We operate frozen-goods warehouses and move pallets between loading docks and racking around the clock. We want a driverless stand-up reach truck that a person can also drive; we run and repair our trucks ourselves.

1. We need 100 trucks a year.
2. It carries 1,500 kg with the load's centre 500 mm from the fork face. Pallets are 1,000 mm deep, 1,200 mm wide and 140 mm high, entered from the wide side, and stand on the floor or in racks.
3. It sets pallets down at fork heights up to 2,700 mm and lifts at 0.15 m/s. The mast must not grow during the first 1,300 mm of lift.
4. In travel it passes a door 2,600 mm high and a passage 1,350 mm wide. With a pallet drawn in, it is at most 3,000 mm long.
5. Empty, with its battery, it weighs at most 2,500 kg.
6. It corrects a pallet by 50 mm to either side, and tips the forks 2 degrees down and 4 degrees back.
7. It travels at 1 m/s by itself and at 10 km/h with a standing driver, whose way in is at least 400 mm wide.
8. It works from -25 to 40 °C.
9. It runs five hours on one charge from our 48 V chargers.
10. It meets ISO 3691-4 for driverless trucks, including the detection of a person lying on the floor, and its overhead guard meets ISO 6055.
11. The battery can be brought into the open for watering or changing without lifting gear.
12. It takes forks to ISO 2328 class 2A, which we stock.

# The design

**Where the load can stand**

The pallet is 1,200 mm wide. Legs that straddle it, each 230 mm wide, would make the truck 1,660 mm wide, against a limit of 1,350. A counterbalanced truck has no legs, but its load hangs about 0.95 m ahead of the front axle. With a stability factor of 1.4 and its own centre 0.7 m behind the axle, it needs 1,500 × 0.95 × 1.4 / 0.7 = 2,850 kg, which is too heavy.

So the pallet travels above two low legs, and the mast rolls between them. A floor pallet is picked up ahead of the leg tips. The mast moves 560 mm: fully out, the pallet's rear face stands about 120 mm ahead of the legs; fully in, truck and pallet are 2,665 mm long.

At full reach the load's centre is 770 mm ahead of the load axle and tips with 1,155 kg m. Battery (450 kg at 1.02 m), drive unit (230 kg at 1.45 m), frame (800 kg at about 0.9 m) and pump with electrics (130 kg at 1.2 m) hold with about 1,670 kg m. That gives an estimated factor of 1.4.

**Legs and load wheels**

As an upper bound, truck and load stand on the two load wheels alone: 3,750 kg × 9.81 / 2 = 18.4 kN each. Each wheel has a 254 mm polyurethane tyre, an iron hub and two sealed 6209 bearings on a welded stub axle. The outer bearing takes 18.4 × 42.5 / 57 = 13.7 kN, under its static rating of about 20 kN.

Reach rails and mast rails use one S355 channel, 150 × 50 × 16 mm. One size of sealed roller, 117.5 mm, then serves the legs and the mast.

**A mast that lifts before it grows**

A simple two-stage mast rises as soon as the forks do. Here a centre cylinder of 90 mm bore lifts the carriage 1,500 mm through two chains at 2:1, and two rams of 40 mm bore then raise the inner mast 1,510 mm. No valve sets the sequence. The centre cylinder has 6,362 / 2 = 3,181 mm² per unit of lift and the rams 2,513 mm², so the rams need over a quarter more pressure and wait.

The lift relief opens at 9.5 MPa, where the rams give 23.9 kN. They need about 19.8 kN for 1,500 kg of load and some 520 kg of mast and carriage. Each 28 mm rod stands 1,720 mm free at full lift. With pinned ends it buckles at π² × 206,000 × 30,170 / 1,720² = 20.7 kN, and it carries 11.9 kN at the relief. That factor of 1.7 is too thin; about 3 is usual. Before release, plungers 40 mm thick, with a collar at the foot that stops them at full lift, must replace rods and pistons: the area stays, they buckle at 86 kN, and their wider barrels need room in the mast.

The hard spot is the roller pair between the mast stages. Their spacing shrinks from 1,836 mm to 326 mm at full lift. The load alone then puts 14.7 × 0.965 / 0.326 / 2 = 21.8 kN on each roller. The top rollers therefore run on solid tracks welded along the inner rails.

**Tilting and shifting the forks**

The tilt frame hangs on two upper pins, and two 40 mm cylinders push its foot 365 mm lower. At 14 MPa they give 35.2 kN × 0.365 = 12.8 kN m; the load needs 14.7 × 0.655 = 9.6 kN m.

The shifter slides on greased bronze pads. The load presses on them with about 70 kN in all, so friction of 0.15 costs 10.5 kN before the forks' own weight. The cylinder pulls 12.3 kN at 14 MPa because its rod is only 22 mm thick; a 28 mm rod would leave 9.0 kN.

**Driving and steering on one wheel**

An upright 4.9 kW motor stands still on the carrier while the gear case turns beneath it, so the power cables never twist. A motor on the turning case would swing them through 180 degrees. The ratio is 92/24 × 37/7 = 20.3, which at 90 % efficiency turns the motor's 22 N m into 400 N m at the wheel, or 2.4 kN at the tyre. Rolling at 2 % takes 0.7 kN.

Steering on the spot needs about 0.7 × 9.2 kN × 145 / 4 mm = 233 N m; the geared motor gives 290 rated and 600 at peak.

A rigid caster beside the drive wheel would unload it on an uneven floor. Here a parallelogram carries the drive unit, and its lower link runs on to the caster. With arms of 140 and 230 mm, the drive wheel takes 62 % of the rear load, plus its share of a 1.5 kN spring. At full reach with a load, only about 2.7 kN presses on the drive wheel, so the truck creeps there.

**Power in the cold**

A 48 V, 280 Ah lead-acid battery holds 13.4 kWh. A mean draw of 1.8 kW over five hours takes 9.0 kWh. The battery stands on a roller tray. Its two locking pins can instead couple the tray to the mast carriage, which draws it 560 mm forward from under the shelf. The farther pole then stands 0.55 m from the plug. Leads 0.3 m long would have to be unplugged, and the pump that moves the mast would stop; these are 0.65 and 0.85 m long, and their slack lies over the cells.

The free lift takes 477 cm³/s at 0.15 m/s. The 16 cm³ pump gives this at 1,790 rpm, for 4.1 kW at 8.5 MPa from an 8 kW motor. A full lift draws 8.6 litres from the 16-litre tank. Each of the two rams has a burst valve in its port. The centre cylinder's is not in the model yet and must be added before release, or a burst hose drops the load.

**Seeing people, and stopping**

Scanners sit over the load wheels, at the leg tips and under the rear corners; a navigation scanner and a tilted camera sit on the guard. The rear bumper has 95 mm of stroke, and its switches release within the first 2 mm. From a creep of 0.3 m/s the truck should stop in about 85 mm.

**Making a hundred a year**

This volume does not pay for press tools. Frame and mast are laser-cut plate, folded where needed, and sawn section, all welded. Plates carry their own tapped holes, and edges that hands meet are broken before painting. Hubs, axles and pistons are turned. Only the gear case and gear pan are sand-cast, with 1.5 degrees of draft and milled faces, because they join bearing seats and an oil bath in awkward shapes. The console is vacuum-formed ABS with 6 degrees of draft. Motors, valves, bearings, forks, chains, scanners and battery are bought.

**Hoses, cables, assembly and service**

Hoses and a cable leave the body beside the battery and hang in a loop to the mast. An arm keeps the loop outboard of the battery's path. Sheaves carry the lines on to the carriage. 

The frame is welded and painted first. The drive unit is raised into it from below. The inner mast's foot rollers enter the outer rails through notches at the top, the inner mast is let down, and the complete mast rolls into the legs from the front. Shifter, forks and backrest follow. For service, the rear door opens on the drive bay, the load tyres press off their hubs, and the suspension pins have grease nipples.

**Check against the brief**

1. Volume: met; no process needs high-volume tooling.
2. Load: met for lifting and tilting force, but missed for the buckling of the lift rods; stability to be tested on a tilting platform.
3. Lift: met, with 3,070 mm, 0.15 m/s and 1,500 mm before the mast grows. The tall backrest passes the mast's top after 525 mm, so under a low ceiling the backrest sets the limit.
4. Size: met, 2,365 mm high, 1,228 mm wide over the switches and 2,665 mm long with a pallet.
5. Mass: met by estimate, 2,250 kg; to be weighed.
6. Correction: met in stroke, 60 mm each way, 3 degrees down and 5 back. The shift force with a full load is thin and to be tested cold.
7. Travel: met in power, for 10 km/h takes 0.7 kN × 2.78 m/s / 0.9 = 2.2 kW of the motor's 4.9, and 1 m/s takes less. At 10 km/h the motor turns at about 3,260 rpm, which its data sheet must confirm. The way in is met, 465 mm wide against 400.
8. Temperature: not shown yet; seals, hoses and grease to be tested at -25 °C, and the heat of motors and inverters at 40 °C to be worked out.
9. Running time: 67 % of the nominal charge, but missed if the battery soaks at -25 °C, where lead-acid cells give only about half. A heated or larger battery must be chosen; to be tested with a cold battery.
10. ISO 3691-4: the detection of a person lying on the floor is met by the scanners' layout, and to be tested on the truck. The scanners over the load wheels look 378 mm above the floor and would pass over a person lying flat, so two more hang at the leg tips and look out 85 mm above the floor like the rear ones. A jacking block 40 mm long and 30 mm wide would give each rear scanner a shadow of about 9 degrees. The blocks are therefore plates 15 mm thick, set edge-on to the rear scanners: they still catch a dropped corner, and their shadow of about 3 degrees is only 0.1 m wide at 2 m, too narrow to hide a lying person. The standard's other demands, such as the performance levels of the safety functions, are still to be assessed. ISO 6055: openings are under 150 mm; the drop test is still to be done. The rim's underside lies 1,873 mm above the floor mat; this headroom must be checked against the standard, and the posts lengthened if it falls short.
11. Battery: met. The tray rolls out, and the battery's leads of 0.65 and 0.85 m stay plugged in over the 0.55 m while the truck's own pump moves the mast.
12. Forks: missed. The fork plate has the standard's height of 407 mm, but square edges without its bevels, and plain stock forks lack the bores for the tip sensors. The plate's edges must be milled to those bevels, and the tip sensors and their cables must sit in slim housings glued to the flanks of plain forks. How well these hold is to be tested in the cold.

Four more weak spots remain. The leg-tip scanners hang unguarded about 40 mm before the load at full reach, or 13 mm with the forks tipped fully down, so a crooked load can strike them; steel guards that leave their view free must be added, and the room for these worked out. Their cables run 290 mm free beside the load wheels and, pulled straight, can rub on the tyres; a clip on each axle block, not in the model yet, must hold them off. Steering has no metal stop and relies on its encoder and home switch; a stop between gear case and carrier has to be designed. In the short cylinder bases, the port's drill point ends 1.6 mm from the rod end's thread, so these need a pressure test.

The changes to the lift rods, the fork plate and the forks are not in the model yet: it still has the 28 mm rods with their pistons, the square-edged plate and forks bored for the sensors. To be worked out are the room for the plungers' wider barrels, the bevels' sizes, from the standard, and housings slim enough for the pallet's pockets.

design.py (build123d, millimetres) builds the pieces and their assembly, and ends with product, the parts list, where each made piece names the folder of its shop programs. Part 1 of 10:

FILE: design.py
"""Driverless stand-up reach truck for cold stores, 1,500 kg at 500 mm, with a two-stage full-free mast.

x runs from the load axle to the rear, y to the truck's right, z up from the floor. Plates of the frame and the mast are
laid out from the load axle, pieces of the drive unit from the foot of the steering axis, all others about their own middle.
"""

import math
from functools import cache

from build123d import *


# Legs
HALF = 595  # half the width
SIDES = (-1, 1)
LEG_NOSE, LEG_LOW, LEG_TOP, LEG_SHEET, WHEEL_ARCH = -148, 104, 270, 5, 138
CHANNEL_W, CHANNEL_H, CHANNEL_WALL = 150, 50, 16  # one rolled section for reach rails and mast rails
RAIL_Y, RAIL_Z = 415, 190  # back and middle of a reach rail
RAIL_TOP, RAIL_TIP = RAIL_Z + CHANNEL_W / 2, RAIL_Y - CHANNEL_H
RIB_T, RIBS_X = 10, (150, 817)  # ribs and a floor close each leg to a box
RAIL_CAP_HOLES = ((440, 150), (440, 230))
AXLE_BLOCK_T, AXLE_COLLAR, AXLE_COLLAR_D, AXLE_FILLET = 25, 41, 76, 1
LOAD_WHEEL_D, LOAD_WHEEL_W, LOAD_HUB_D, LOAD_WHEEL_Y = 254, 114, 190, 476
LOAD_AXLE_Z = LOAD_WHEEL_D / 2
B6209 = (45, 85, 19)
TIGHT = 0.02  # interference of bearing seats
TYRE_BAND, TYRE_FIT = 6, 0.25  # steel band of a press-on tyre, and by how much its hub is larger
# Cut edges that a hand meets are broken before painting: pieces up to 300 long are tumbled, larger ones ground off at 45 degrees; only a dressed plate has it drawn
EDGE_BREAK = 0.3
SMALL_WAY, LARGE_WAY = 15, 26  # cable holes that take a bush
LOAD_BEARINGS = (5, 62)  # from the hub's inner face
HUB_FACE, HUB_CAP_D, HUB_CAP_T, HUB_CAP_CIRCLE = 104, 125, 10, 51
HOOD_FRONT, HOOD_REAR, HOOD_TOP, HOOD_Y, HOOD_SHEET = -135, 200, 417, (412, 587), 3
HOOD_SCREWS = ((-38, 296), (90, 296))
HOOD_LUG_T = 10
HOOD_LID, HOOD_LID_SCREWS = (16, 152, 70), (28, 140)  # front, rear and half width of the lid over a scanner
LEG_SCANNER = (85, 530)
SCAN_SLIT, HOOD_PILLAR, INNER_WINDOW = (370, 386), 6, (340, 400)  # through front and inner side each scanner watches the path and the far corner
SCANNER_EARS, RISER_H = 47, 33
REAR_SCANNER, SCANNER_LUG_T = (1726, 360, 160), 8  # two hang head down and look out under the skirt, 85 over the floor, to the rear and along both flanks
TIP_SCANNER, NOSE_WAY = (-194, 524), (478, 235)  # two more hang before the legs' noses at the same height, and see a person lying ahead; their cables come through the noses

# Body
BODY_FRONT, BODY_REAR, BODY_CORNER, PANEL_T = 827, 1695, 135, 6
SKIRT_LOW, SKIRT_TOP, SKIRT_T, SKIRT_REAR, TAIL_TOP = 100, 286, 10, 1782, 245
SKIRT_LINE = ((BODY_FRONT, -HALF), (1596, -HALF, 25), (1730, -540, 25), (SKIRT_REAR, -450, 25), (SKIRT_REAR, 0))
SKIRT_DROP = (1510, 1560)
BULKHEAD_X, BULKHEAD_T, BULKHEAD_TOP = 1190, 10, 1173.8
BAY_X = BULKHEAD_X + BULKHEAD_T
TAIL_BOLT, TIP_BLOCK, TIP_PLATE = (1720, 490), (1490, 74, 180), (15, 40)  # the bolts blank the threads for lifting eyes
BED_T = 10
BED_TOP = RAIL_TOP + BED_T
SHELF_Z, JAMB_X = 911, 862
DIVIDER_Y, DIVIDER_T, FLOOR_Z, FLOOR_EDGE, ENTRY_Y = 64, 12, 290, 20, 440  # standing place
DIVIDER_FACE = DIVIDER_Y + DIVIDER_T
FLOOR_TOP = FLOOR_Z + PANEL_T
DECK_SLOPE, DECK_FRONT, DECK_Z, DECK_T, DECK_END, DASH_END = 5, 894, 1154, 6, 798, 307
FRONT_LEAN, FRONT_X, FRONT_Z, FRONT_H, FRONT_RETURN, FRONT_T = 9, 857, 920, 235, 50, 3
FRONT_SCREWS = [(s * 550, z) for s in SIDES for z in (40, 195)]
DOOR_SEAM, DOOR_SILL, DOOR_T, DOOR_GAP = 1531, 352, 2.5, 3
HINGE_X, HINGE_Y, HINGES_Z = 1701, 72, (480, 1080)
CATCH_Y, CATCH_Z, CATCH_T, DOOR_LOCK_Z, LOCK_GRIP, CAM_T = -430, 1186, 8, 1135, 25.2, 4  # quarter-turn lock
FAN_AT, FAN_HOLES = (-110, 560), 52.5
REAR_BOX_Y, REAR_BOX_W, REAR_BOX_DEPTH, BOX_SHEET, DOOR_PLATE_T = -240, 320, 80, 2, 8
REAR_BOXES = ((1052, 190), (892, 120))  # middle and height
CONSOLE_TOP, CONSOLE_WALL, CONSOLE_DRAFT, CONSOLE_EDGE, CONSOLE_PLATE_T = 1265, 3.3, 6, 12, 3
CONSOLE_PLATE_Z = CONSOLE_TOP - CONSOLE_WALL - CONSOLE_PLATE_T
CONSOLE_POSTS_X, CONSOLE_POSTS_Y = (1090, 1600), ((-420, 410), (-450, -20))
CONSOLE_SCREWS = [(x, y) for x, ys in zip(CONSOLE_POSTS_X, CONSOLE_POSTS_Y) for y in ys]
HAND_WHEEL, LEVERS, TOUCH_PANEL = (1215, -250), (1100, 230), (1410, -420)
HORN_BUTTON, FILLER_WAY = (1100, 70), 90
PEDAL = (1400, 250)
BUMPER_X, BUMPER_REAR, BUMPER_HALF, BUMPER_LOW, BUMPER_TOP, BUMPER_SHEET = 1790, 1940, 565, 108, 250, 3
BUMPER_LINE = ((BUMPER_X, -BUMPER_HALF), (1825, -BUMPER_HALF, 9), (BUMPER_REAR, -410, 9), (BUMPER_REAR, 410, 9), (1825, BUMPER_HALF, 9), (BUMPER_X, BUMPER_HALF))
# The way in leads over the bumper: a tread goes into the ledge under its top and into the two pins
BUMPER_PIN_D, BUMPER_PIN_Y, BUMPER_PIN_Z, BUMPER_RIB_T, BUMPER_LEDGE, BUMPER_SWITCH_Z, SKIRT_WAY = 30, 130, 165, 10, (800, 40, 10), 133, 70
BUMPER_COIL, BUMPER_SPRING = (36, 42), BUMPER_REAR - BUMPER_SHEET - BUMPER_RIB_T - SKIRT_REAR
# The bumper is open at the front and slides over the tail until its top meets the body. From the creep speed of 0.3 m/s, to which the scanners slow the truck, it stops in
# 2 to switch, 30 to respond and 29 to 52 to brake; over the last 200 of reach the drive wheel carries least, and the truck creeps at 0.2 m/s and stops in 64
BUMPER_STROKE = BUMPER_X - BODY_REAR
BUMPER_GUIDE_X, BUMPER_GUIDE_T, BUMPER_SLOT, FLAG_D, FLAG_T, SWITCH_GAP = 1722, 8, BUMPER_PIN_D + 0.4, 78, 4, 2  # the pins run in slots, so one corner can give alone
BATTERY_POLES, PLUG_AT, PLUG_SIZE, PLUG_HOLES = ((115, 0), (225, 0)), (900, 250), (70, 108, 33), ((0, 45), (0, 80))
# The battery stands on a roller tray. Two pins lock the tray to the bed; moved to the inner holes they couple it to the reach carriage, which draws it out
# from under the shelf, to be watered or lifted off
BATTERY_X, BATTERY_SIZE, TRAY_Z, TRAY_T, CLEAT = 849, (340, 960, 545), 308, 6, (20, 6)
BATTERY_Z = TRAY_Z + TRAY_T
TRAY_BAR_Y, TRAY_BAR, TRAY_ROLLER_D, TRAY_ROLLERS_X, TRACK_X, TRACK_Y, TRACK_W = 356, (20, 30), 30, (860, 1160), 280, 385, 30
LOCK_X, LOCK_BAR, LOCK_PINS_Y, DRAW_PINS_Y, TRAY_PIN_HOLE, DRAW_LUG = 833, (30, 600, 25), (-250, 250), (-150, 150), 17, (40, 33)

# Overhead guard
ROOF_FRONT, ROOF_REAR, ROOF_HALF, ROOF_LOW, ROOF_TOP, RIM_T = 1080, 1672, 540, 2175, 2250, 10
ROOF_BARS_Y = range(-390, 391, 130)  # no opening is wider than the 150 of ISO 6055
POST_X, POST_Y, POST_SIZE, POST_TOP = 1238, -525, (140, 120), 1701
UPPER_POST_X, UPPER_POST_Y, UPPER_POST_SIZE = 1226, -500, (100, 60)
FAR_POST_X, FAR_POST_Y, FAR_POST_SIZE, FAR_POST_LEAN, FAR_POST_LENGTH = 53, 504, (90, 60), 4, 928
TUBE_WALL, TUBE_CORNER, FOOT_T = 5, 10, 15
NEAR_FOOT_BOLTS = [(x, y) for x in (330, 390) for y in (-555, -495)]
FAR_FOOT_BOLTS, DOUBLER_T = [(x, y) for x in (34, 85) for y in (484, 556)], 20
POST_CABLE = (360, POST_Y)
POST_SIDE_SCREWS_Z, POST_FRONT_SCREW_Z = (1440, 1530), 1680  # they blank the threads for accessories
POST_BOLT, POST_RIB, POST_RIB_AT, POST_RIB_SLOPE = (1118, 2160), (132, 12, 6), (978, 2098), 21
ROOF_PLATE_Z, ROOF_BOX_AT, ROOF_BOX_SIZE = ROOF_LOW - 6, (1460, -275), (324, 350, 150)
TOWER_AT, HORN_AT = (1375, -415), (1480, -465)  # the horn lies inside the rim
ROOF_BRACKET_SCREWS = [(x, z) for x in (1368, 1457) for z in (2195, 2228)]
ROOF_BRACKET_TOP, NAVIGATION_AT = 2259, (1682, -480, 2325)
CAMERA_AT, CAMERA_TILT, STRAP_T = (1622, -476, 1965), 35, 10
WORK_LAMP_AT, LAMP_ARM_REACH, LAMP_ARMS_Z, LAMP_WAY = (1240, -558), 42, (1838, 1625), 30
ROOF_WAY_Z, CAMERA_WAY = 2202, (1638, -440)

# Drive unit and suspension
WHEELBASE, DRIVE_Y = 1445, -300
TYRE_D, TYRE_W, RIM_D = 330, 145, 194
DRIVE_Z = TYRE_D / 2
BACKLASH = 0.1  # of a module
SPUR_MODULE, PINION_TEETH, SPUR_TEETH = 2, 24, 92
BEVEL_MODULE, BEVEL_TEETH, CROWN_TEETH, BEVEL_SHIFT, BEVEL_ANGLE, BEVEL_TOE, SHIM_T = 4.4, 7, 37, 0.4, 22.5, 0.7, 0.5  # toe: where the teeth begin, of the cone's length
SPLINE = (21, 25, 5)  # ISO 14, 6 x 21 x 25
OFFSET = SPUR_MODULE * (PINION_TEETH + SPUR_TEETH) / 2
STEER_MODULE, RING_TEETH, STEER_TEETH = 3, 96, 18
STEER_X = STEER_MODULE * (RING_TEETH + STEER_TEETH) / 2
B30208, B30205, RACE_ANGLE = (40, 80, 19.75, 18, 16), (25, 52, 16.25, 15, 13), 14  # ISO 355: bore, outside, width in all, of the cone and of the cup
SETTING_SHIM = 1  # one lies between the cones of each pair, picked from 0.5 to 1.5 for 0.05 of preload
CASE_FACE, CASE_BACK, CASE_NOSE, CASE_R, CASE_ROOM, CASE_TOP, CASE_PILOT, CAST_DRAFT = -172, -79, 12, 107, 87, 340, 180, 1.5
CASE_SEATS, COLUMN_SEAT, COLUMN_BEARING_TOP, CORE_R = (-72, -22), 258, 345, 31
COLUMN_CONES = (COLUMN_SEAT + B30205[2] - B30205[3], COLUMN_BEARING_TOP - B30205[2] + B30205[3])  # their outer faces
AXLE_CONES = (CASE_SEATS[0] - B30208[2] + B30208[3], CASE_SEATS[1] + B30208[2] - B30208[3])  # their inner faces
COLUMN_SPACER, AXLE_SPACER = COLUMN_CONES[1] - COLUMN_CONES[0] - 2 * B30205[3] - SETTING_SHIM, AXLE_CONES[1] - AXLE_CONES[0] - SETTING_SHIM
COVER_T, COVER_CIRCLE, PILOT_H, COVER_SEAL_Z = 12, 98, 10, -5
CASE_LEAD_IN = (20, 2.5, 0.5)  # ISO 3601-2: angle, length and edge radius of the mouth that the cover's O-ring passes
CASE_MOUTH = CASE_PILOT / 2 + CASE_LEAD_IN[1] * math.tan(math.radians(CASE_LEAD_IN[0]))
CLAMP_HOLES = ((-39, 285), (39, 285))  # the case is screwed to the mill's plate through these
CASE_BOLTS = [(s * 36, y) for s in SIDES for y in (-148, -100)]
PAN_FLOOR, PAN_TOP, PAN_R, PAN_NOSE, PAN_WALL, LID_T = 362, 412, 116, 51, 17, 15
SPUR_Z, SPUR_W, CROWN_BACK = 375, 25, -156
FLANGE_Y, WHEEL_CIRCLE, CROWN_KEYS, OIL_DRAIN = (16, 34), 52, (-150, -94), (0, -70)
OIL_LEVEL_Z, OIL_VENT_Z, PAN_SPOT = 386, 400, (20, 2)  # about 2 litres of 75W-90; the spur wheel dips 6
MOTOR_SEAL, SLEEVE_BORE, SLEEVE_Z, SLEEVE_H, SLEEVE_TAPER = (55, 68, 8), 30.04, 405, 22, (1.5, 4)  # DIN 3760; the motor's pinion passes through the seal
RING_Z, RING_W, SLEW_H, SLEW_INNER, SLEW_OUTER = PAN_TOP + LID_T, 28, 30, 90, 122
CARRIER_Z, CARRIER_T = RING_Z + RING_W + SLEW_H + 4, 25
CARRIER_TOP = CARRIER_Z + CARRIER_T
MOTOR_SPIGOT, STEER_SPIGOT, PAN_DOWEL_DEPTH = 130, 65, 14
HOME_Y, HOME_GAP, VANE = -215, 4, (20, 39)  # the home switch sees the vane when the wheel stands straight
MOTOR_EARS, MOTOR_H, BRAKE_H, STEER_FLANGE = 124, 296, 50, 40
PINION_Z, PINION_W, STEER_PINION_Z, STEER_PINION_W, END_WASHER_T = SPUR_Z - 2, 28, RING_Z + 7, 40, 5
LINK, LOWER_PIVOT, UPPER_PIVOT, LINK_T, SWING = 140, (110, 215), (-11, 650), 20, 3
CHEEKS_X, ARMS_X = (1300, 1600), (1322, 1578)
PIN_D, PIN_LENGTH, PIN_FLAG, BUSH_D, BUSH_FLANGE, LUG_REACH, GREASE_WAY = 25, 42, 22, 28, (35, 1.5), 75, 3.5
CASTER_AT, CASTER_TOP, CASTER_TRAIL, CASTER_D, CASTER_BOLTS, CASTER_FLANGE = (1450, 340), 225, 45, 178, 52, 10
BUFFER_H, BUFFERS_Y = 15, (35, 384)
SPRING_AT, SPRING_LENGTH = (1450, -30), 100

# Hydraulics and electrics
PUMP_AT, PUMP_Z, PUMP_EARS, MOUNT_H = (1300, -490), 690, 67, 15
TANK_Y, TANK_Z, TANK_DEPTH, TANK_SHEET, TANK_BACK = (-380, 45), (735, 1085), 112, 3, 4
TANK_SCREWS = [(y, z) for y in (-368, 33) for z in (717, 1103)]
TANK_PORTS_Y, TANK_SUCTION_Y, TANK_DRAIN_Y, TANK_GLASS, SUCTION, BOSS_H, DOWN_PIPE = (-310, -40), -230, -340, (-100, 1020), 33, 16, 250
SUCTION_H, SUCTION_RECESS, SUCTION_SEAL = 20, (35.4, 3.1, 15), (29.6, 2.9)  # ISO 6149-1, M33 x 2: diameter, depth and angle of the recess, and its O-ring
HEAT_PLATE_T, HEAT_PLATE_Y, ELECTRICS_Z = 8, (-365, 530), 1015
HEAT_PLATE_X = BULKHEAD_X - HEAT_PLATE_T
HEAT_PLATE_SCREWS = [(y, z) for y in (-355, 520) for z in (940, 1090)]
INVERTERS_Y, STEER_INVERTER_Y, CONVERTER_Y, CONTACTOR_Y, BOARD_Y, VALVE_Y = (-85, -260), 55, 155, 255, 410, -450
BOARD_SIZE, BOARD_HOLES, STANDOFF_H = (180, 130, 1.6), [(u, s * 60) for u in (-85, 0, 85) for s in SIDES], 10
BOARD_PLUGS = {"supply": (-64, -48), "valves": (-25, -48), "bay": (20, -48), "door": (60, -48), "inverters": (-64, 48), "mast": (-32, 48), "post": (0, 48), "console": (32, 48), "legs": (64, 48)}
BOARD_COVER, COVER_SHEET, COVER_FLANGE, GASKET_T = (196, 147, 40), 1.5, 88, 2
RELIEF_AT, PRESSURE_AT = (-34, 48, 30), (385, 712)
HOSE_WAY, CABLE_WAY, BED_WAY, LEG_WAY, LEG_WAY_X = (-480, 1125), (-175, 1135), (1090, 530), (460, 235), 175

# Mast
MAST_X, MAST_FOOT, MAST_TOP, CAP_T = 275, 60, 2045, 20
MAST_REAR = MAST_X + CHANNEL_W / 2
OUTER_Y, INNER_Y, BRACKET_Y, CHEEK_T = 335, 280, 225, 25  # backs of the rails
ROLLER_D, ROLLER_W, STUB_COLLAR, STUB_SEAT, STUB_SPIGOT = 117.5, 32, 6, 24, 25
REACH_ROLLERS_X, FOOT_ROLLER_Z, TOP_ROLLER_Z, BRACKET_ROLLERS_Z = (130, 730), 125, 1961, (710, 1040)
# The load's moment goes into a roller at the foot of each inner rail and one at the top of each outer rail, which bears on a track along the inner rail's back.
# A wear plug behind the track only meets it when the mast is pushed back
ROLLER_TRACK, TRACK_BEVEL, TRACK_FOOT, ROLLER_PLAY, WEAR_PLUG, PLUG_PLAY, WEAR_PLUG_AT = (20, 35), 8, 350, 0.25, (16, 4), 0.5, (300, 2000)
ROLLER_TRACK_X = MAST_REAR - CHANNEL_WALL - WEAR_PLUG[1] - PLUG_PLAY - ROLLER_TRACK[0] / 2
TOP_ROLLER_X = ROLLER_TRACK_X - ROLLER_TRACK[0] / 2 - ROLLER_PLAY - ROLLER_D / 2
OUTER_TOP, RAIL_NOTCH_Z, RAIL_NOTCH_R = MAST_TOP - CAP_T - 5, 1770, 10
REACH, MAIN_LIFT, FREE_LIFT, SHIFT, TILT = (-200, 360), 1510, (-575, 925), 60, (-3, 5)
RAM_X, RAM_Y, RAM_FOOT, TIE_T, OUTER_TIES_Z = 395, 302, 145, 20, (720, 1670)
CROSS_X, PLATFORM_Z, PLATFORM_T, PLATFORM_END, CARRIAGE_END = 465, 213, 12, 750, 815
INNER_TIE_T, INNER_TIE_Z, INNER_TIE_REAR, INNER_TIE_HALF, TIE_RIB = 25, 850, 430, 255, (80, 15)
TIE_RIBS_Z = (MAST_FOOT + INNER_TIE_T + TIE_RIB[0] / 2, INNER_TIE_Z - TIE_RIB[0] / 2)
FREE_X, HEAD_Z, HEAD_D, HEAD_SIZE, CHAIN_Y, CHAIN_R = 340, 1130 - FREE_LIFT[0] / 2, 80, 60, 85, 60
TONGUE = 66  # half the width of the ties round the free-lift cylinder
FREE_PORT_TURN, FREE_PORT_REACH = 68, 135  # the free-lift hose comes down over the turned port
TIE_WAY = (FREE_X + FREE_PORT_REACH * math.cos(math.radians(FREE_PORT_TURN)), FREE_PORT_REACH * math.sin(math.radians(FREE_PORT_TURN)))
HOSE_SHEAVE, SHEAVE_PITCH = (500, 1950), ROLLER_W + 1
LOOP_X, LOOP_Y, LOOP_LOW, HOSE_X, HOSE_Y, CLIP_D = 495, (275, 160), 1100, 412, 235, 24  # the hanging loop pays out 1,510 to the inner mast
HOSE_R, HOSE_LOOP, HOSE_PITCH = 59, ((840, 868), (788, 732), (679, 507), (540, 450), (490, 450)), 17
# An arm on the mast holds the loop in the plane of the jamb's notch, outboard of the battery when that is drawn out
LOOP_ROWS_Y, LOOP_EYE, LOOP_WAY, HOSE_ARM_Z, HOSE_ARM_T, MANIFOLD_FACE, LOOP_PORTS_Z = (-538, -520), (322, -531), 60, 696, 8, -OUTER_Y - 54, (800, 782)
BEAM_X, BEAM_T, BEAM_Z, BEAM_H = 200, 20, 1040, 130
# Hoses and cable are clamped low on the lift bracket, under their sheaves even at the top of the free lift, and turn up from there to the selector valve
HOSE_LUG, HOSE_LUG_Z, TWIN_CLIP_D, CABLE_CLIP_D, HOSE_TURN = (90, 30, 8), 865, 20, 8, (215, 812)
MANIFOLD_SCREWS_X, HEIGHT_SWITCH, LEAD_CLIP, SWITCH_WINDOW, MAGNET_H, BANJO_W = (370, 445), (255, 1335), (280, 1235), 24, 2, 24
RAIL_BLOCK, RAIL_BLOCK_Z, RAIL_BLOCK_PITCH = (65, 30, 22), 560, 28  # on the left outer rail's front
SENSOR_EARS, CUSHION = 37, 5  # cushion: the stroke that the reach cylinder has left when the buffers touch
REACH_PINS_X, REACH_Z, CLEVIS_REACH, CLEVIS_T = (520, SKIRT_REAR - SKIRT_T - 35), 135, 35, 10
REACH_HOSE_TURNS = (90, 57)  # from the ports in gland and base; the base's hose turns forward inboard of the path of the left bumper flag

# Fork carriage: the height and hook sizes of ISO 2328 class 2A, without the standard's bevels
FORK_FACE, FORK_TOP, FORK_SIZE, FORK_Y = -70, 635, (920, 100, 40), 265
SHIFTER_X, SHIFTER_T, SHIFTER_HALF, SHIFTER_LOW, SHIFTER_H = FORK_FACE + FORK_SIZE[2], 15, 335, 671, 407
SHIFTER_BACK, SHIFTER_TOP = SHIFTER_X + SHIFTER_T, SHIFTER_LOW + SHIFTER_H
HOOK_SIZE, HOOKS_Z, HOOKS_HALF, HOOK_SCREWS_Y = (52, 45, 15), (689, 1060), (300, 320), (-170, -70, 70, 170)
PAD_T, PAD_W, PAD_SCREWS_Y, PAD_WEAR, SLIDE_PLAY, NIPPLES_Y = 5, 25, (-210, 180), 1, 1, 80
TILT_FRONT = SHIFTER_BACK + SLIDE_PLAY + PAD_T
TILT_BACK, TILT_LOW, TILT_TOP, TILT_HALF = TILT_FRONT + 25, 705, HOOKS_Z[1] - HOOK_SIZE[2] - SLIDE_PLAY - PAD_T, 255
TILT_PIVOT, EAR_Y = (85, 1130), BRACKET_Y + BUSH_FLANGE[1] + 0.5
EAR_LOW, EAR_NECK, EAR_THROAT = 915, 1000, 25  # the throat's radius lies on the side in tension
TILT_Y, TILT_Z, TILT_PINS_X, TILT_STROKE = 150, 765, (TILT_BACK + CLEVIS_REACH, TILT_BACK + CLEVIS_REACH + 265), (-19.5, 32.5)
SHIFT_X, SHIFT_Z, SHIFT_PINS_Y = TILT_BACK + CLEVIS_REACH, 878, (-185, HOOKS_HALF[1] - CLEVIS_REACH)  # the cylinder hangs on two rod ends, and follows the pads' play and wear
SHIFTER_END_LOW = SHIFT_Z - 25  # with the forks on the floor, the shifter's ends and the rod's clevis pass over the tips of the legs
TILT_WINDOW, TIP_WAY_Z = (75, 925, 990), 958  # the fork-tip leads cross the shifter through a bush in its middle, which stays before this window over the whole shift
BACKREST_X, BACKREST_TOP, BACKREST_BOLTS, BACKREST_RAILS_Z, BACKREST_PITCH = (-50, 25), 2095, ((8, 892), (8, 1031)), (1300, 1610, 2055), 145
PALLET_SENSOR_Z, FORK_NOTCHES_Y = 770, (165, 215, FORK_Y)
PALLET_SIZE, PALLET_DECK, CARTON = (1000, 1200, 140), 22, (328, 390, 284)

# Cylinders: bore, rod, tube, neck, gland thread, port in the base. Ports without a spot face are DIN 3852 form Z, for taper studs
# The free lift has 3,181 mm2 through its chains and the main rams 2,513, so the free lift goes first. The shift rod is slim, for pull
SMALL, SLIM, LARGE = (40, 28, 50, 64, 48, 12), (40, 22, 50, 64, 48, 12), (90, 50, 105, 120, 100, 18)
BASE_SPIGOT, PISTON_H, GLAND_SPIGOT, NECK_H, GLAND_H, GLAND_PORT, EYE = 4, 22, 12, 20, 57, 29, 35
# Bases: height, the port's height, and the depth of its spot face. The main rams' ports are DIN 3852 form X, and lie above the thread for the foot's bolt
SHORT_BASE, MAIN_BASE, FREE_BASE, SPOT_FACE, WELD_ROOT = (28, 14, 0), (65, 40, 4), (45, 14, 0), 25, 1
PORT, PORT_PITCH, PORT_GRIP, PORT_WALLS, ROD_THREAD, CORD, BORE_PLAY, WIPER = 12, 1.5, 8, 6.5, 16, 3, 0.2, 5
# Grooves as depth and width: piston seals ISO 7425-1 by bore, rod seals by rod (ISO 5597 from 28 up), guide rings. The rings keep iron and steel apart by half of RUN_PLAY
PISTON_SEAL, ROD_SEAL, GUIDE_RING, RUN_PLAY, LIP, PISTON_LIP = {40: (5.5, 4.2), 90: (7.75, 6.3)}, {22: (3, 5), 28: (4, 6.3), 50: (4, 6.3)}, (1.5, 5.6), 0.5, 0.2, {40: 0.6, 90: 0.9}
PISTON_GUIDE_Z, PISTON_SEAL_Z, ROD_GUIDE_Z, ROD_SEAL_Z, LEAD_IN = 4.5, 12.5, 34, 42, (0.5, 2)
# A gland's O-ring has a back-up ring on the side away from the oil, which closes the gap to the barrel; the groove is wider by the ring
CORD_ROOM, CORD_DEPTH, BORE_SEAL_Z, BACK_UP_T = 4, 2.5, -7, 1.4
BACK_UP_Z, SCARF_ANGLE, SCARF_GAP = BORE_SEAL_Z + CORD_ROOM / 2, 22, 0.2

# Threads and screw heads
PITCH = {3: 0.5, 4: 0.7, 5: 0.8, 6: 1, 8: 1.25, 10: 1.5, 12: 1.75, 16: 2}
CLEAR = {3: 3.4, 4: 4.5, 5: 5.5, 6: 6.6, 8: 9, 10: 11, 12: 13.5, 16: 17.5}
CAP_HEAD = {3: (5.5, 2.5), 4: (7, 3), 5: (8.5, 4), 6: (10, 5), 8: (13, 6), 10: (16, 8), 12: (18, 10)}
HEX_HEAD = {6: (10, 4), 8: (13, 5.3), 10: (16, 6.4), 12: (18, 7.5), 16: (24, 10)}
BUTTON_HEAD = {4: (7.6, 2.2, 2.5), 5: (9.5, 2.75, 3), 6: (10.5, 3.3, 4), 8: (14, 4.4, 5)}
SUNK_HEAD = {5: (11.2, 3), 6: (13.44, 4), 8: (17.92, 5), 16: (33.6, 10)}
NUT = {12: (18, 10.8), 16: (24, 14.8)}

CUT, KEEP = Mode.SUBTRACT, Mode.INTERSECT
UP, DOWN, REAR, AHEAD, RIGHT, LEFT = (0, 0, 1), (0, 0, -1), (1, 0, 0), (-1, 0, 0), (0, 1, 0), (0, -1, 0)


# ---------------------------------------------------------------- planes, places and sketches
def plan(z=0):
    """Seen from above: x, y. Extrudes upward."""
    return Plane.XY.offset(z)


def side(y=0):
    """Seen from the left: x, z. Extrudes toward -y."""
    return Plane((0, y, 0), REAR, LEFT)


def cross(x=0):
    """Seen from behind: y, z. Extrudes toward +x."""
    return Plane.YZ.offset(x)


def aim(point, way, x_way=None):
    """A place whose z points along way."""
    return Plane(point, x_way or (RIGHT if abs(way[0]) > 0.9 else REAR), way).location


def on_x(x, points, s=1):
    return [aim((x, y, z), (s, 0, 0)) for y, z in points]


def on_y(y, points, s=1):
    return [aim((x, y, z), (0, s, 0)) for x, z in points]


def on_z(z, points, s=1):
    return [aim((x, y, z), (0, 0, s)) for x, y in points]


def within(frames, places):
    """The same places in each of the frames."""
    return [f * p for f in (frames if isinstance(frames, list) else [frames]) for p in places]


def handed(x, t):
    """A plate drawn for the right side, and its twin turned round for the left."""
    return [Pos(x + t, 0, 0) * Rot(0, 0, 180), Pos(x, 0, 0)]


def ring(r, n, start=0, u=0, v=0):
    return [(u + r * math.cos(math.radians(start + 360 * k / n)), v + r * math.sin(math.radians(start + 360 * k / n))) for k in range(n)]


def four(a, b, u=0, v=0):
    return [(u + s * a, v + t * b) for s in SIDES for t in SIDES]


def pair(a, u=0, v=0):
    return [(u + s * a, v) for s in SIDES]


def flipped(points):
    """The other half of an outline that is symmetric about v = 0."""
    return [(u, -v, *r) for u, v, *r in reversed(points)]


def both_halves(points):
    """An outline that is symmetric about u = 0, from its right half."""
    return [*points, *((-u, v, *r) for u, v, *r in reversed(points))]


def shape(plane, points):
    """A face through corners (u, v) or (u, v, radius)."""
    at = [Vector(p[0], p[1]) for p in points]
    if sum(a.cross(b).Z for a, b in zip(at, at[1:] + at[:1])) < 0:
        return shape(plane, list(points)[::-1])
    turns = []
    for k, (p, corner) in enumerate(zip(at, points)):
        a, b, r = (at[k - 1] - p).normalized(), (at[(k + 1) % len(at)] - p).normalized(), corner[2] if len(corner) > 2 else 0
        half = math.radians(a.get_angle(b)) / 2
        turns.append((p + a * r / math.tan(half), p + (a + b).normalized() * (r / math.sin(half) - r), p + b * r / math.tan(half)) if r else (p,))
    edges = []
    for turn, following in zip(turns, turns[1:] + turns[:1]):
        edges += [Edge.make_three_point_arc(*turn)] if len(turn) > 1 else []
        edges += [Edge.make_line(turn[-1], following[0])] if (turn[-1] - following[0]).length > 1e-6 else []
    return plane * Face(Wire(edges))


def rect(plane, u0, u1, v0, v1, r=0):
    return shape(plane, [(u0, v0, r), (u1, v0, r), (u1, v1, r), (u0, v1, r)])


def disc(plane, d, u=0, v=0):
    return plane * Face(Wire.make_circle(d / 2, Plane((u, v, 0))))


def hexagon(plane, across):
    return shape(plane, ring(across / math.sqrt(3), 6))


def egg(plane, a, b):
    """The hull of two circles (u, v, r)."""
    p, q = Vector(*a[:2]), Vector(*b[:2])
    way, spread = (q - p).normalized(), math.degrees(math.acos((a[2] - b[2]) / (q - p).length))
    left, right = way.rotate(Axis.Z, spread), way.rotate(Axis.Z, -spread)
    return plane * Face(Wire([Edge.make_three_point_arc(p + left * a[2], p - way * a[2], p + right * a[2]), Edge.make_line(p + right * a[2], q + right * b[2]),
                              Edge.make_three_point_arc(q + right * b[2], q + way * b[2], q + left * b[2]), Edge.make_line(q + left * b[2], p + left * a[2])]))


def inset(points, t, closed=False):
    """The same line, t further to its left."""
    at, out = [Vector(p[0], p[1]) for p in points], []
    for k, (p, corner) in enumerate(zip(at, points)):
        a = (p - at[k - 1]).normalized() if k or closed else (at[1] - p).normalized()
        b = (at[(k + 1) % len(at)] - p).normalized() if k < len(at) - 1 or closed else a
        q = p + Vector(-a.Y - b.Y, a.X + b.X) * (t / (1 + a.dot(b)))
        out.append((q.X, q.Y, corner[2] - math.copysign(1, a.cross(b).Z) * t) if len(corner) > 2 else (q.X, q.Y))
    return out


def strip(plane, points, t):
    """The section of a bent sheet, which lies to the left of the line."""
    return shape(plane, [*points, *reversed(inset(points, t))])


def teeth(plane, module, count, backlash):
    """An involute spur gear, 20 degrees, with a tooth on +x."""
    r = module * count / 2
    base, root, tip = r * math.cos(math.radians(20)), r - 1.25 * module, r + module
    involute = lambda radius: math.tan(a := math.acos(min(base / radius, 1))) - a
    half = lambda radius: (math.pi * module / 2 - backlash) / (2 * r) + involute(r) - involute(radius)
    point = lambda radius, a: Vector(radius * math.cos(a), radius * math.sin(a))
    radii, edges = [max(base, root) + (tip - max(base, root)) * f for f in (0, 0.45, 1)], []
    for k in range(count):
        a, step = 2 * math.pi * k / count, 2 * math.pi / count
        rise, fall = [point(x, a - half(x)) for x in radii], [point(x, a + half(x)) for x in radii[::-1]]
        edges += [Edge.make_line(point(root, a - half(root)), rise[0])] if base > root else []
        edges += [Edge.make_three_point_arc(*rise), Edge.make_three_point_arc(rise[-1], point(tip, a), fall[0]), Edge.make_three_point_arc(*fall)]
        edges += [Edge.make_line(fall[-1], point(root, a + half(root)))] if base > root else []
        edges.append(Edge.make_line(point(root, a + half(root)), point(root, a + step - half(root))))
    return plane * Face(Wire(edges))


def bevel_root(count, mate, shift):
    """Radius and height over the apex of a bevel gear's root, at the heel."""
    cone, depth = math.atan2(count, mate), (1.05 - shift) * BEVEL_MODULE
    return BEVEL_MODULE * count / 2 - depth * math.cos(cone), BEVEL_MODULE * mate / 2 + depth * math.sin(cone)


def bevel_tooth(count, mate, shift):
    """A tooth toward +x of a bevel gear whose apex is the origin: the involute of the back cone, tapering toward the apex."""
    m, cone, angle = BEVEL_MODULE, math.atan2(count, mate), math.radians(BEVEL_ANGLE)
    r = m * count / 2 / math.cos(cone)
    base, foot, tip = r * math.cos(angle), r - (1.4 - shift) * m, r + (0.85 + shift) * m
    involute = lambda radius: math.tan(a := math.acos(min(base / radius, 1))) - a
    half = lambda radius: m * (math.pi / 2 + 2 * shift * math.tan(angle) - BACKLASH / 2) / (2 * r) + involute(r) - involute(radius)
    radii = [max(base, foot) + (tip - max(base, foot)) * f for f in (0, 0.45, 1)]
    sections = []
    for k in (BEVEL_TOE, 1):
        point = lambda radius, s: Vector(radius * math.cos(half(radius)) - r, s * radius * math.sin(half(radius))) * k
        rise, fall = [point(x, -1) for x in radii], [point(x, 1) for x in radii[::-1]]
        root = [fall[-1], *([point(foot, 1), point(foot, -1)] if base > foot else []), rise[0]]
        edges = [Edge.make_three_point_arc(*rise), Edge.make_line(rise[-1], fall[0]), Edge.make_three_point_arc(*fall), *map(Edge.make_line, root, root[1:])]
        sections.append(Plane((k * m * count / 2, 0, k * m * mate / 2), (math.cos(cone), 0, -math.sin(cone)), (math.sin(cone), 0, math.cos(cone))) * Wire(edges))
    return Solid.make_loft(sections, True)


# ---------------------------------------------------------------- features, used inside BuildPart
def block(x0, x1, y0, y1, z0, z1, r=0, mode=Mode.ADD):
    extrude(rect(plan(min(z0, z1)), x0, x1, y0, y1, r), abs(z1 - z0), mode=mode)


def turned(profile, mode=Mode.ADD, at=Location()):
    """Revolves (radius, z) about the z axis of at."""
    revolve(at * shape(side(), profile), Axis(at), mode=mode)


def studs(places, d, height, mode=Mode.ADD):
    extrude([place * disc(plan(min(height, 0)), d) for place in places], abs(height), mode=mode)


def drill(places, d, depth):
    """Holes from each place down its z axis."""
    studs(places, d, -depth, CUT)


def blind(places, d, depth):
    """Drilled holes that end in the drill's point."""
    for place in places:
        turned([(0, 0), (d / 2, 0), (d / 2, -depth), (0, -depth - 0.3 * d)], CUT, place)


def tap(places, d, depth, pitch=None):
    """Blind threads, drilled two and a half pitches deeper."""
    pitch = pitch or PITCH[d]
    drill(places, d, depth)
    blind(places, d - pitch, depth + 2.5 * pitch)


def countersink(places, d, depth, below=0):
    """For ISO 10642 screws; below: how far the head lies under the face."""
    r = SUNK_HEAD[d][0] / 2 + below
    for place in places:
        turned([(0, 0), (r, 0), (CLEAR[d] / 2, CLEAR[d] / 2 - r), (CLEAR[d] / 2, -depth), (0, -depth)], CUT, place)


def groove(rim, floor, z, width):
    """The corners of a groove in a turned profile, upward from z."""
    return [(rim, z), (floor, z), (floor, z + width), (rim, z + width)]


def keyway(width, reach, z0, z1):
    """In a hub, along +x."""
    block(0, reach, -width / 2, width / 2, z0, z1, mode=CUT)


def key_seat(width, floor, z0, z1, turn=0):
    """In a shaft, toward +x unless it is turned, with round ends."""
    extrude(Rot(0, 0, turn) * egg(cross(floor), (0, z0 + width / 2, width / 2), (0, z1 - width / 2, width / 2)), 10, mode=CUT)


def cut_edges(plate):
    """The edges round both sides of a flat or bent plate."""
    beside, sides = {}, list(plate.faces().sort_by(SortBy.AREA)[-2:])
    for face in plate.faces():
        for edge in face.edges():
            beside.setdefault(edge, []).append(face)
    for face in sides:
        sides += [other for e in face.edges() for other in beside[e] if other not in sides and other.normal_at(e @ 0.5).dot(face.normal_at(e @ 0.5)) > 0.999]
    return [e for e, faces in beside.items() if sum(f in sides for f in faces) == 1]


def deck_height(x, below=0):
    return DECK_Z + (x - DECK_FRONT) * math.tan(math.radians(DECK_SLOPE)) - below / math.cos(math.radians(DECK_SLOPE))


# ---------------------------------------------------------------- frames and hole patterns
HERE = Location()
DECK = Pos(DECK_FRONT, 0, DECK_Z) * Rot(0, -DECK_SLOPE, 0)
ON_DECK = DECK.inverse()
FRONT = Pos(FRONT_X, 0, FRONT_Z) * Rot(0, FRONT_LEAN, 0)
DRIVE = Pos(WHEELBASE, DRIVE_Y, 0)
AXLE = aim((0, 0, DRIVE_Z), RIGHT)
COLUMN = Pos(0, -OFFSET, 0)
HUBS = [aim((0, s * LOAD_WHEEL_Y, LOAD_AXLE_Z), (0, s, 0)) for s in SIDES]
HOODS = [Pos(0, s * sum(HOOD_Y) / 2, 0) for s in SIDES]
HOOD_HALF = (HOOD_Y[1] - HOOD_Y[0]) / 2
LEG_RISERS = [Pos(LEG_SCANNER[0], s * LEG_SCANNER[1], LEG_TOP) for s in SIDES]
REAR_SCANNERS = [aim((REAR_SCANNER[0], s * REAR_SCANNER[1], REAR_SCANNER[2]), DOWN, RIGHT) for s in SIDES]
TIP_SCANNERS = [aim((TIP_SCANNER[0], s * TIP_SCANNER[1], REAR_SCANNER[2]), DOWN, RIGHT) for s in SIDES]
HOOD_LID_HOLES = [(x, s * (HOOD_LID[2] - 12)) for x in HOOD_LID_SCREWS for s in SIDES]
SCANNER_HOLES = pair(SCANNER_EARS)
FAR_POST = Pos((DECK * Pos(FAR_POST_X, FAR_POST_Y, FOOT_T)).position) * Rot(0, FAR_POST_LEAN, 0)
POST_FOOT_Z = deck_height(POST_X, -FOOT_T)
LOWER_POST = Pos(POST_X, POST_Y, POST_FOOT_Z)
POST_SCREWS = [*on_y(-POST_SIZE[1] / 2, [(0, z - POST_FOOT_Z) for z in POST_SIDE_SCREWS_Z], -1), *on_x(-POST_SIZE[0] / 2, [(0, POST_FRONT_SCREW_Z - POST_FOOT_Z)], -1)]
POST_CHEEK_Y = [FAR_POST_Y + s * (FAR_POST_SIZE[1] / 2 + 6) for s in SIDES]  # the outer faces
LAMP_ARMS = [Pos(UPPER_POST_X + UPPER_POST_SIZE[0] / 2, UPPER_POST_Y, LAMP_ARMS_Z[0]), Pos(POST_X + POST_SIZE[0] / 2, POST_Y, LAMP_ARMS_Z[1])]
CAMERA = Pos(CAMERA_AT) * Rot(0, CAMERA_TILT, 0)
CAMERA_HOLES = within(CAMERA, on_y(0, pair(20)))
NAVIGATION_HOLES = pair(28)
ROOF_BOX = Pos(*ROOF_BOX_AT, ROOF_PLATE_Z - ROOF_BOX_SIZE[2] - BOX_SHEET)
ROOF_BOX_HOLES = four(ROOF_BOX_SIZE[0] / 2 - 30, ROOF_BOX_SIZE[1] / 2 - 30)
DOOR_PLATE_X = BODY_REAR + DOOR_PLATE_T
REAR_LIDS = [aim((DOOR_PLATE_X + REAR_BOX_DEPTH + BOX_SHEET, REAR_BOX_Y, z), AHEAD) for z, _ in REAR_BOXES]
REAR_BOX_HOLES = pair(REAR_BOX_W / 2 - 25)
REAR_STOP = (-85, 0)
HINGE_HOLES = (-28, 28)
ON_CONSOLE = [Pos(*at, CONSOLE_TOP) for at in (HAND_WHEEL, LEVERS, TOUCH_PANEL)]
CONSOLE_HOLES = pair(32)
CONSOLE_LEAN = math.tan(math.radians(CONSOLE_DRAFT))
CONSOLE_SIDE = [aim((x, s * (HALF - z * CONSOLE_LEAN), z), (0, s, CONSOLE_LEAN)) for x, z, s in ((158, 50, -1), (200, 48, 1), (206, 54, -1))]
LID_HOLES = [*(p for k, p in enumerate(ring(PAN_R - PAN_WALL / 2, 9, 10, 0, -OFFSET)) if k not in (1, 2, 3)), *ring(PAN_NOSE - PAN_WALL / 2, 3, 30)[:2]]
COVER_HOLES = ring(COVER_CIRCLE, 6, 0, 0, DRIVE_Z)
# Dowels carry the motor pinion's centre from the carrier, through the slewing ring and the lid, to the pan
PAN_DOWELS = [ring(PAN_R - PAN_WALL / 2, 1, a, 0, -OFFSET)[0] for a in (190, 350)]
RING_DOWELS, CARRIER_DOWELS = ring(SLEW_INNER, 2, 30), ring(SLEW_OUTER, 3)[1:]
DOWEL_SLOT_W, DOWEL_SLOT_ROOM = 10.03, 1  # the carrier's second dowel stands in a slot, which takes the scatter of the bought ring's holes
HOME = DRIVE * aim((0, HOME_Y, RING_Z + VANE[1] + HOME_GAP), DOWN)
CASE_COVER = DRIVE * aim((0, CASE_FACE, DRIVE_Z), LEFT)
PAN_PORTS = [aim((s * (PAN_R - PAN_SPOT[1]), -OFFSET, z), (s, 0, 0)) for s, z in ((1, OIL_LEVEL_Z), (-1, OIL_VENT_Z))]
MOTOR, STEER = DRIVE * Pos(0, 0, CARRIER_TOP), DRIVE * Pos(STEER_X, 0, CARRIER_TOP)
MESH, STEER_MESH = Rot(0, 0, 180 / PINION_TEETH), Rot(0, 0, 180 / STEER_TEETH)
GUIDE_LUG_H = 30
GUIDE = aim((1036, -RAIL_Y, RAIL_Z - CHANNEL_W / 2 - GUIDE_LUG_H), DOWN, RIGHT)
TOWER = aim((*TOWER_AT, ROOF_BOX.position.Z), DOWN)
REAR_BUTTON = REAR_LIDS[1] * aim((*REAR_STOP, 0), DOWN)
DOOR_LOCK = aim((BODY_REAR, CATCH_Y, DOOR_LOCK_Z), REAR, UP)
BATTERY_PLUG = Pos(*PLUG_AT, SHELF_Z - PLUG_SIZE[2])
HINGES = [Pos(HINGE_X, HINGE_Y, z) for z in HINGES_Z]
BUMPER_PINS = on_x(SKIRT_REAR, pair(BUMPER_PIN_Y, 0, BUMPER_PIN_Z))
BUMPER_FLAGS = on_x(BUMPER_GUIDE_X, pair(BUMPER_PIN_Y, 0, BUMPER_PIN_Z), -1)
TRAY_ROLLERS = [aim((x, s * (TRAY_BAR_Y + TRAY_BAR[0]), BED_TOP + TRAY_ROLLER_D / 2), (0, s, 0)) for s in SIDES for x in TRAY_ROLLERS_X]
TRAY_PIN_HOLES = [(LOCK_X, y) for y in (*LOCK_PINS_Y, *DRAW_PINS_Y)]
BOARD_AT = aim((HEAT_PLATE_X, BOARD_Y, ELECTRICS_Z), AHEAD)
BOARD_COVER_HOLES = four(BOARD_COVER[0] / 2 - 28, COVER_FLANGE - 7)
BOARD_COVER_AT = BOARD_AT * Pos(0, 0, GASKET_T - 0.3)
WEAR_PLUGS = on_x(MAST_REAR - CHANNEL_WALL, pair(WEAR_PLUG_AT[0], 0, WEAR_PLUG_AT[1]), -1)
SWITCH = aim((HEIGHT_SWITCH[0], -OUTER_Y, HEIGHT_SWITCH[1]), LEFT)
PIVOTS = [LOWER_PIVOT, UPPER_PIVOT]
KNUCKLES = [(y - LINK, z) for y, z in PIVOTS]
PUMP = Pos(*PUMP_AT, PUMP_Z + MOUNT_H)
TANK_X = BAY_X + TANK_BACK
TANK_MIDDLE = TANK_X + TANK_DEPTH / 2
# Return filter, filler, drain and level glass
TANK_PORTS = [*on_z(TANK_Z[1], [(TANK_MIDDLE, y) for y in TANK_PORTS_Y]), aim((TANK_MIDDLE, TANK_DRAIN_Y, TANK_Z[0]), DOWN), aim((TANK_X + TANK_DEPTH, *TANK_GLASS), REAR)]
TANK_OUTLET, FILLER_AT = aim((TANK_MIDDLE, TANK_SUCTION_Y, TANK_Z[0]), DOWN), (TANK_MIDDLE, TANK_PORTS_Y[1])
PUMP_PORT_Z = -65
SUCTION_DROP = TANK_Z[0] - SUCTION_H - PUMP.position.Z - PUMP_PORT_Z
STUB_HOLE = STUB_SPIGOT + 0.2
REACH_STUBS = [aim((x, s * (OUTER_Y + CHEEK_T), RAIL_Z), (0, s, 0)) for s in SIDES for x in REACH_ROLLERS_X]
INNER_STUBS = [aim((MAST_X, s * INNER_Y, FOOT_ROLLER_Z), (0, s, 0)) for s in SIDES]
TOP_STUBS = [aim((TOP_ROLLER_X, s * (OUTER_Y - CHANNEL_WALL), TOP_ROLLER_Z), (0, -s, 0)) for s in SIDES]
BRACKET_STUBS = [aim((MAST_X, s * BRACKET_Y, z), (0, s, 0)) for s in SIDES for z in BRACKET_ROLLERS_Z]
HEAD_HALF = CHAIN_Y - STUB_COLLAR - ROLLER_W / 2
HEAD_SEATS = [aim((FREE_X, s * HEAD_HALF, HEAD_Z), (0, s, 0)) for s in SIDES]
HOSE_STUBS = [aim((HOSE_SHEAVE[0], s * OUTER_Y, HOSE_SHEAVE[1]), (0, -s, 0)) for s in SIDES]
HEAD_HOSE_SEATS = within(HEAD_SEATS, [Pos(0, 0, SHEAVE_PITCH)])
SWITCH_HOLES = four(32, 30)
ANCHOR_PLATE_Z = TILT_Z - CLEVIS_REACH

PADS = [aim((TILT_FRONT + PAD_W / 2, 0, TILT_TOP), UP, LEFT), aim((TILT_BACK, 0, TILT_TOP - PAD_W / 2), REAR), aim((TILT_FRONT, 0, TILT_LOW + 5 + PAD_W / 2), AHEAD)]
PAD_HOLES = [(y, 0) for y in PAD_SCREWS_Y]
HOOK_HOLES = [(y, HOOKS_Z[0] + HOOK_SIZE[2] / 2) for y in HOOK_SCREWS_Y]
HOOK_LIP = HOOK_SIZE[2] + SLIDE_PLAY + PAD_T + PAD_W / 2  # from the hook's back and top to the middle of a pad
UPPER_HOOK = aim((SHIFTER_BACK + HOOK_SIZE[0], 0, HOOKS_Z[1]), DOWN, LEFT)
HOOK_NIPPLES = [*on_z(0, pair(NIPPLES_Y, 0, HOOK_LIP), -1), *on_y(0, pair(NIPPLES_Y, 0, HOOK_LIP), -1)]
PLATE_NIPPLES = on_x(SHIFTER_X, pair(NIPPLES_Y, 0, PADS[2].position.Z), -1)
TIP_WAY = aim((SHIFTER_BACK, 0, TIP_WAY_Z), REAR)
FORKS = [Pos(FORK_FACE, s * FORK_Y, FORK_TOP) for s in SIDES]
FORK_TIP_T, FORK_WAY, FORK_HOOK_TOP = 16, 26, SHIFTER_TOP - FORK_TOP + 30
FORK_EYE_Y, FORK_GROOVE, FORK_GROOVE_TOP, FORK_CABLE_R = 25, (9, 4), 290, 12
FORK_GROOVE_LINE = [(FORK_WAY - FORK_SIZE[0], -FORK_TIP_T / 2), (-420, -FORK_SIZE[2] / 2), (FORK_SIZE[2] / 2, -FORK_SIZE[2] / 2, FORK_CABLE_R), (FORK_SIZE[2] / 2, FORK_GROOVE_TOP)]
FORK_EYES = on_x(-FORK_SIZE[0], pair(FORK_EYE_Y, 0, -FORK_TIP_T / 2), -1)
FORK_LOCK = Pos(FORK_SIZE[2] + SHIFTER_T / 2, 0, FORK_HOOK_TOP)
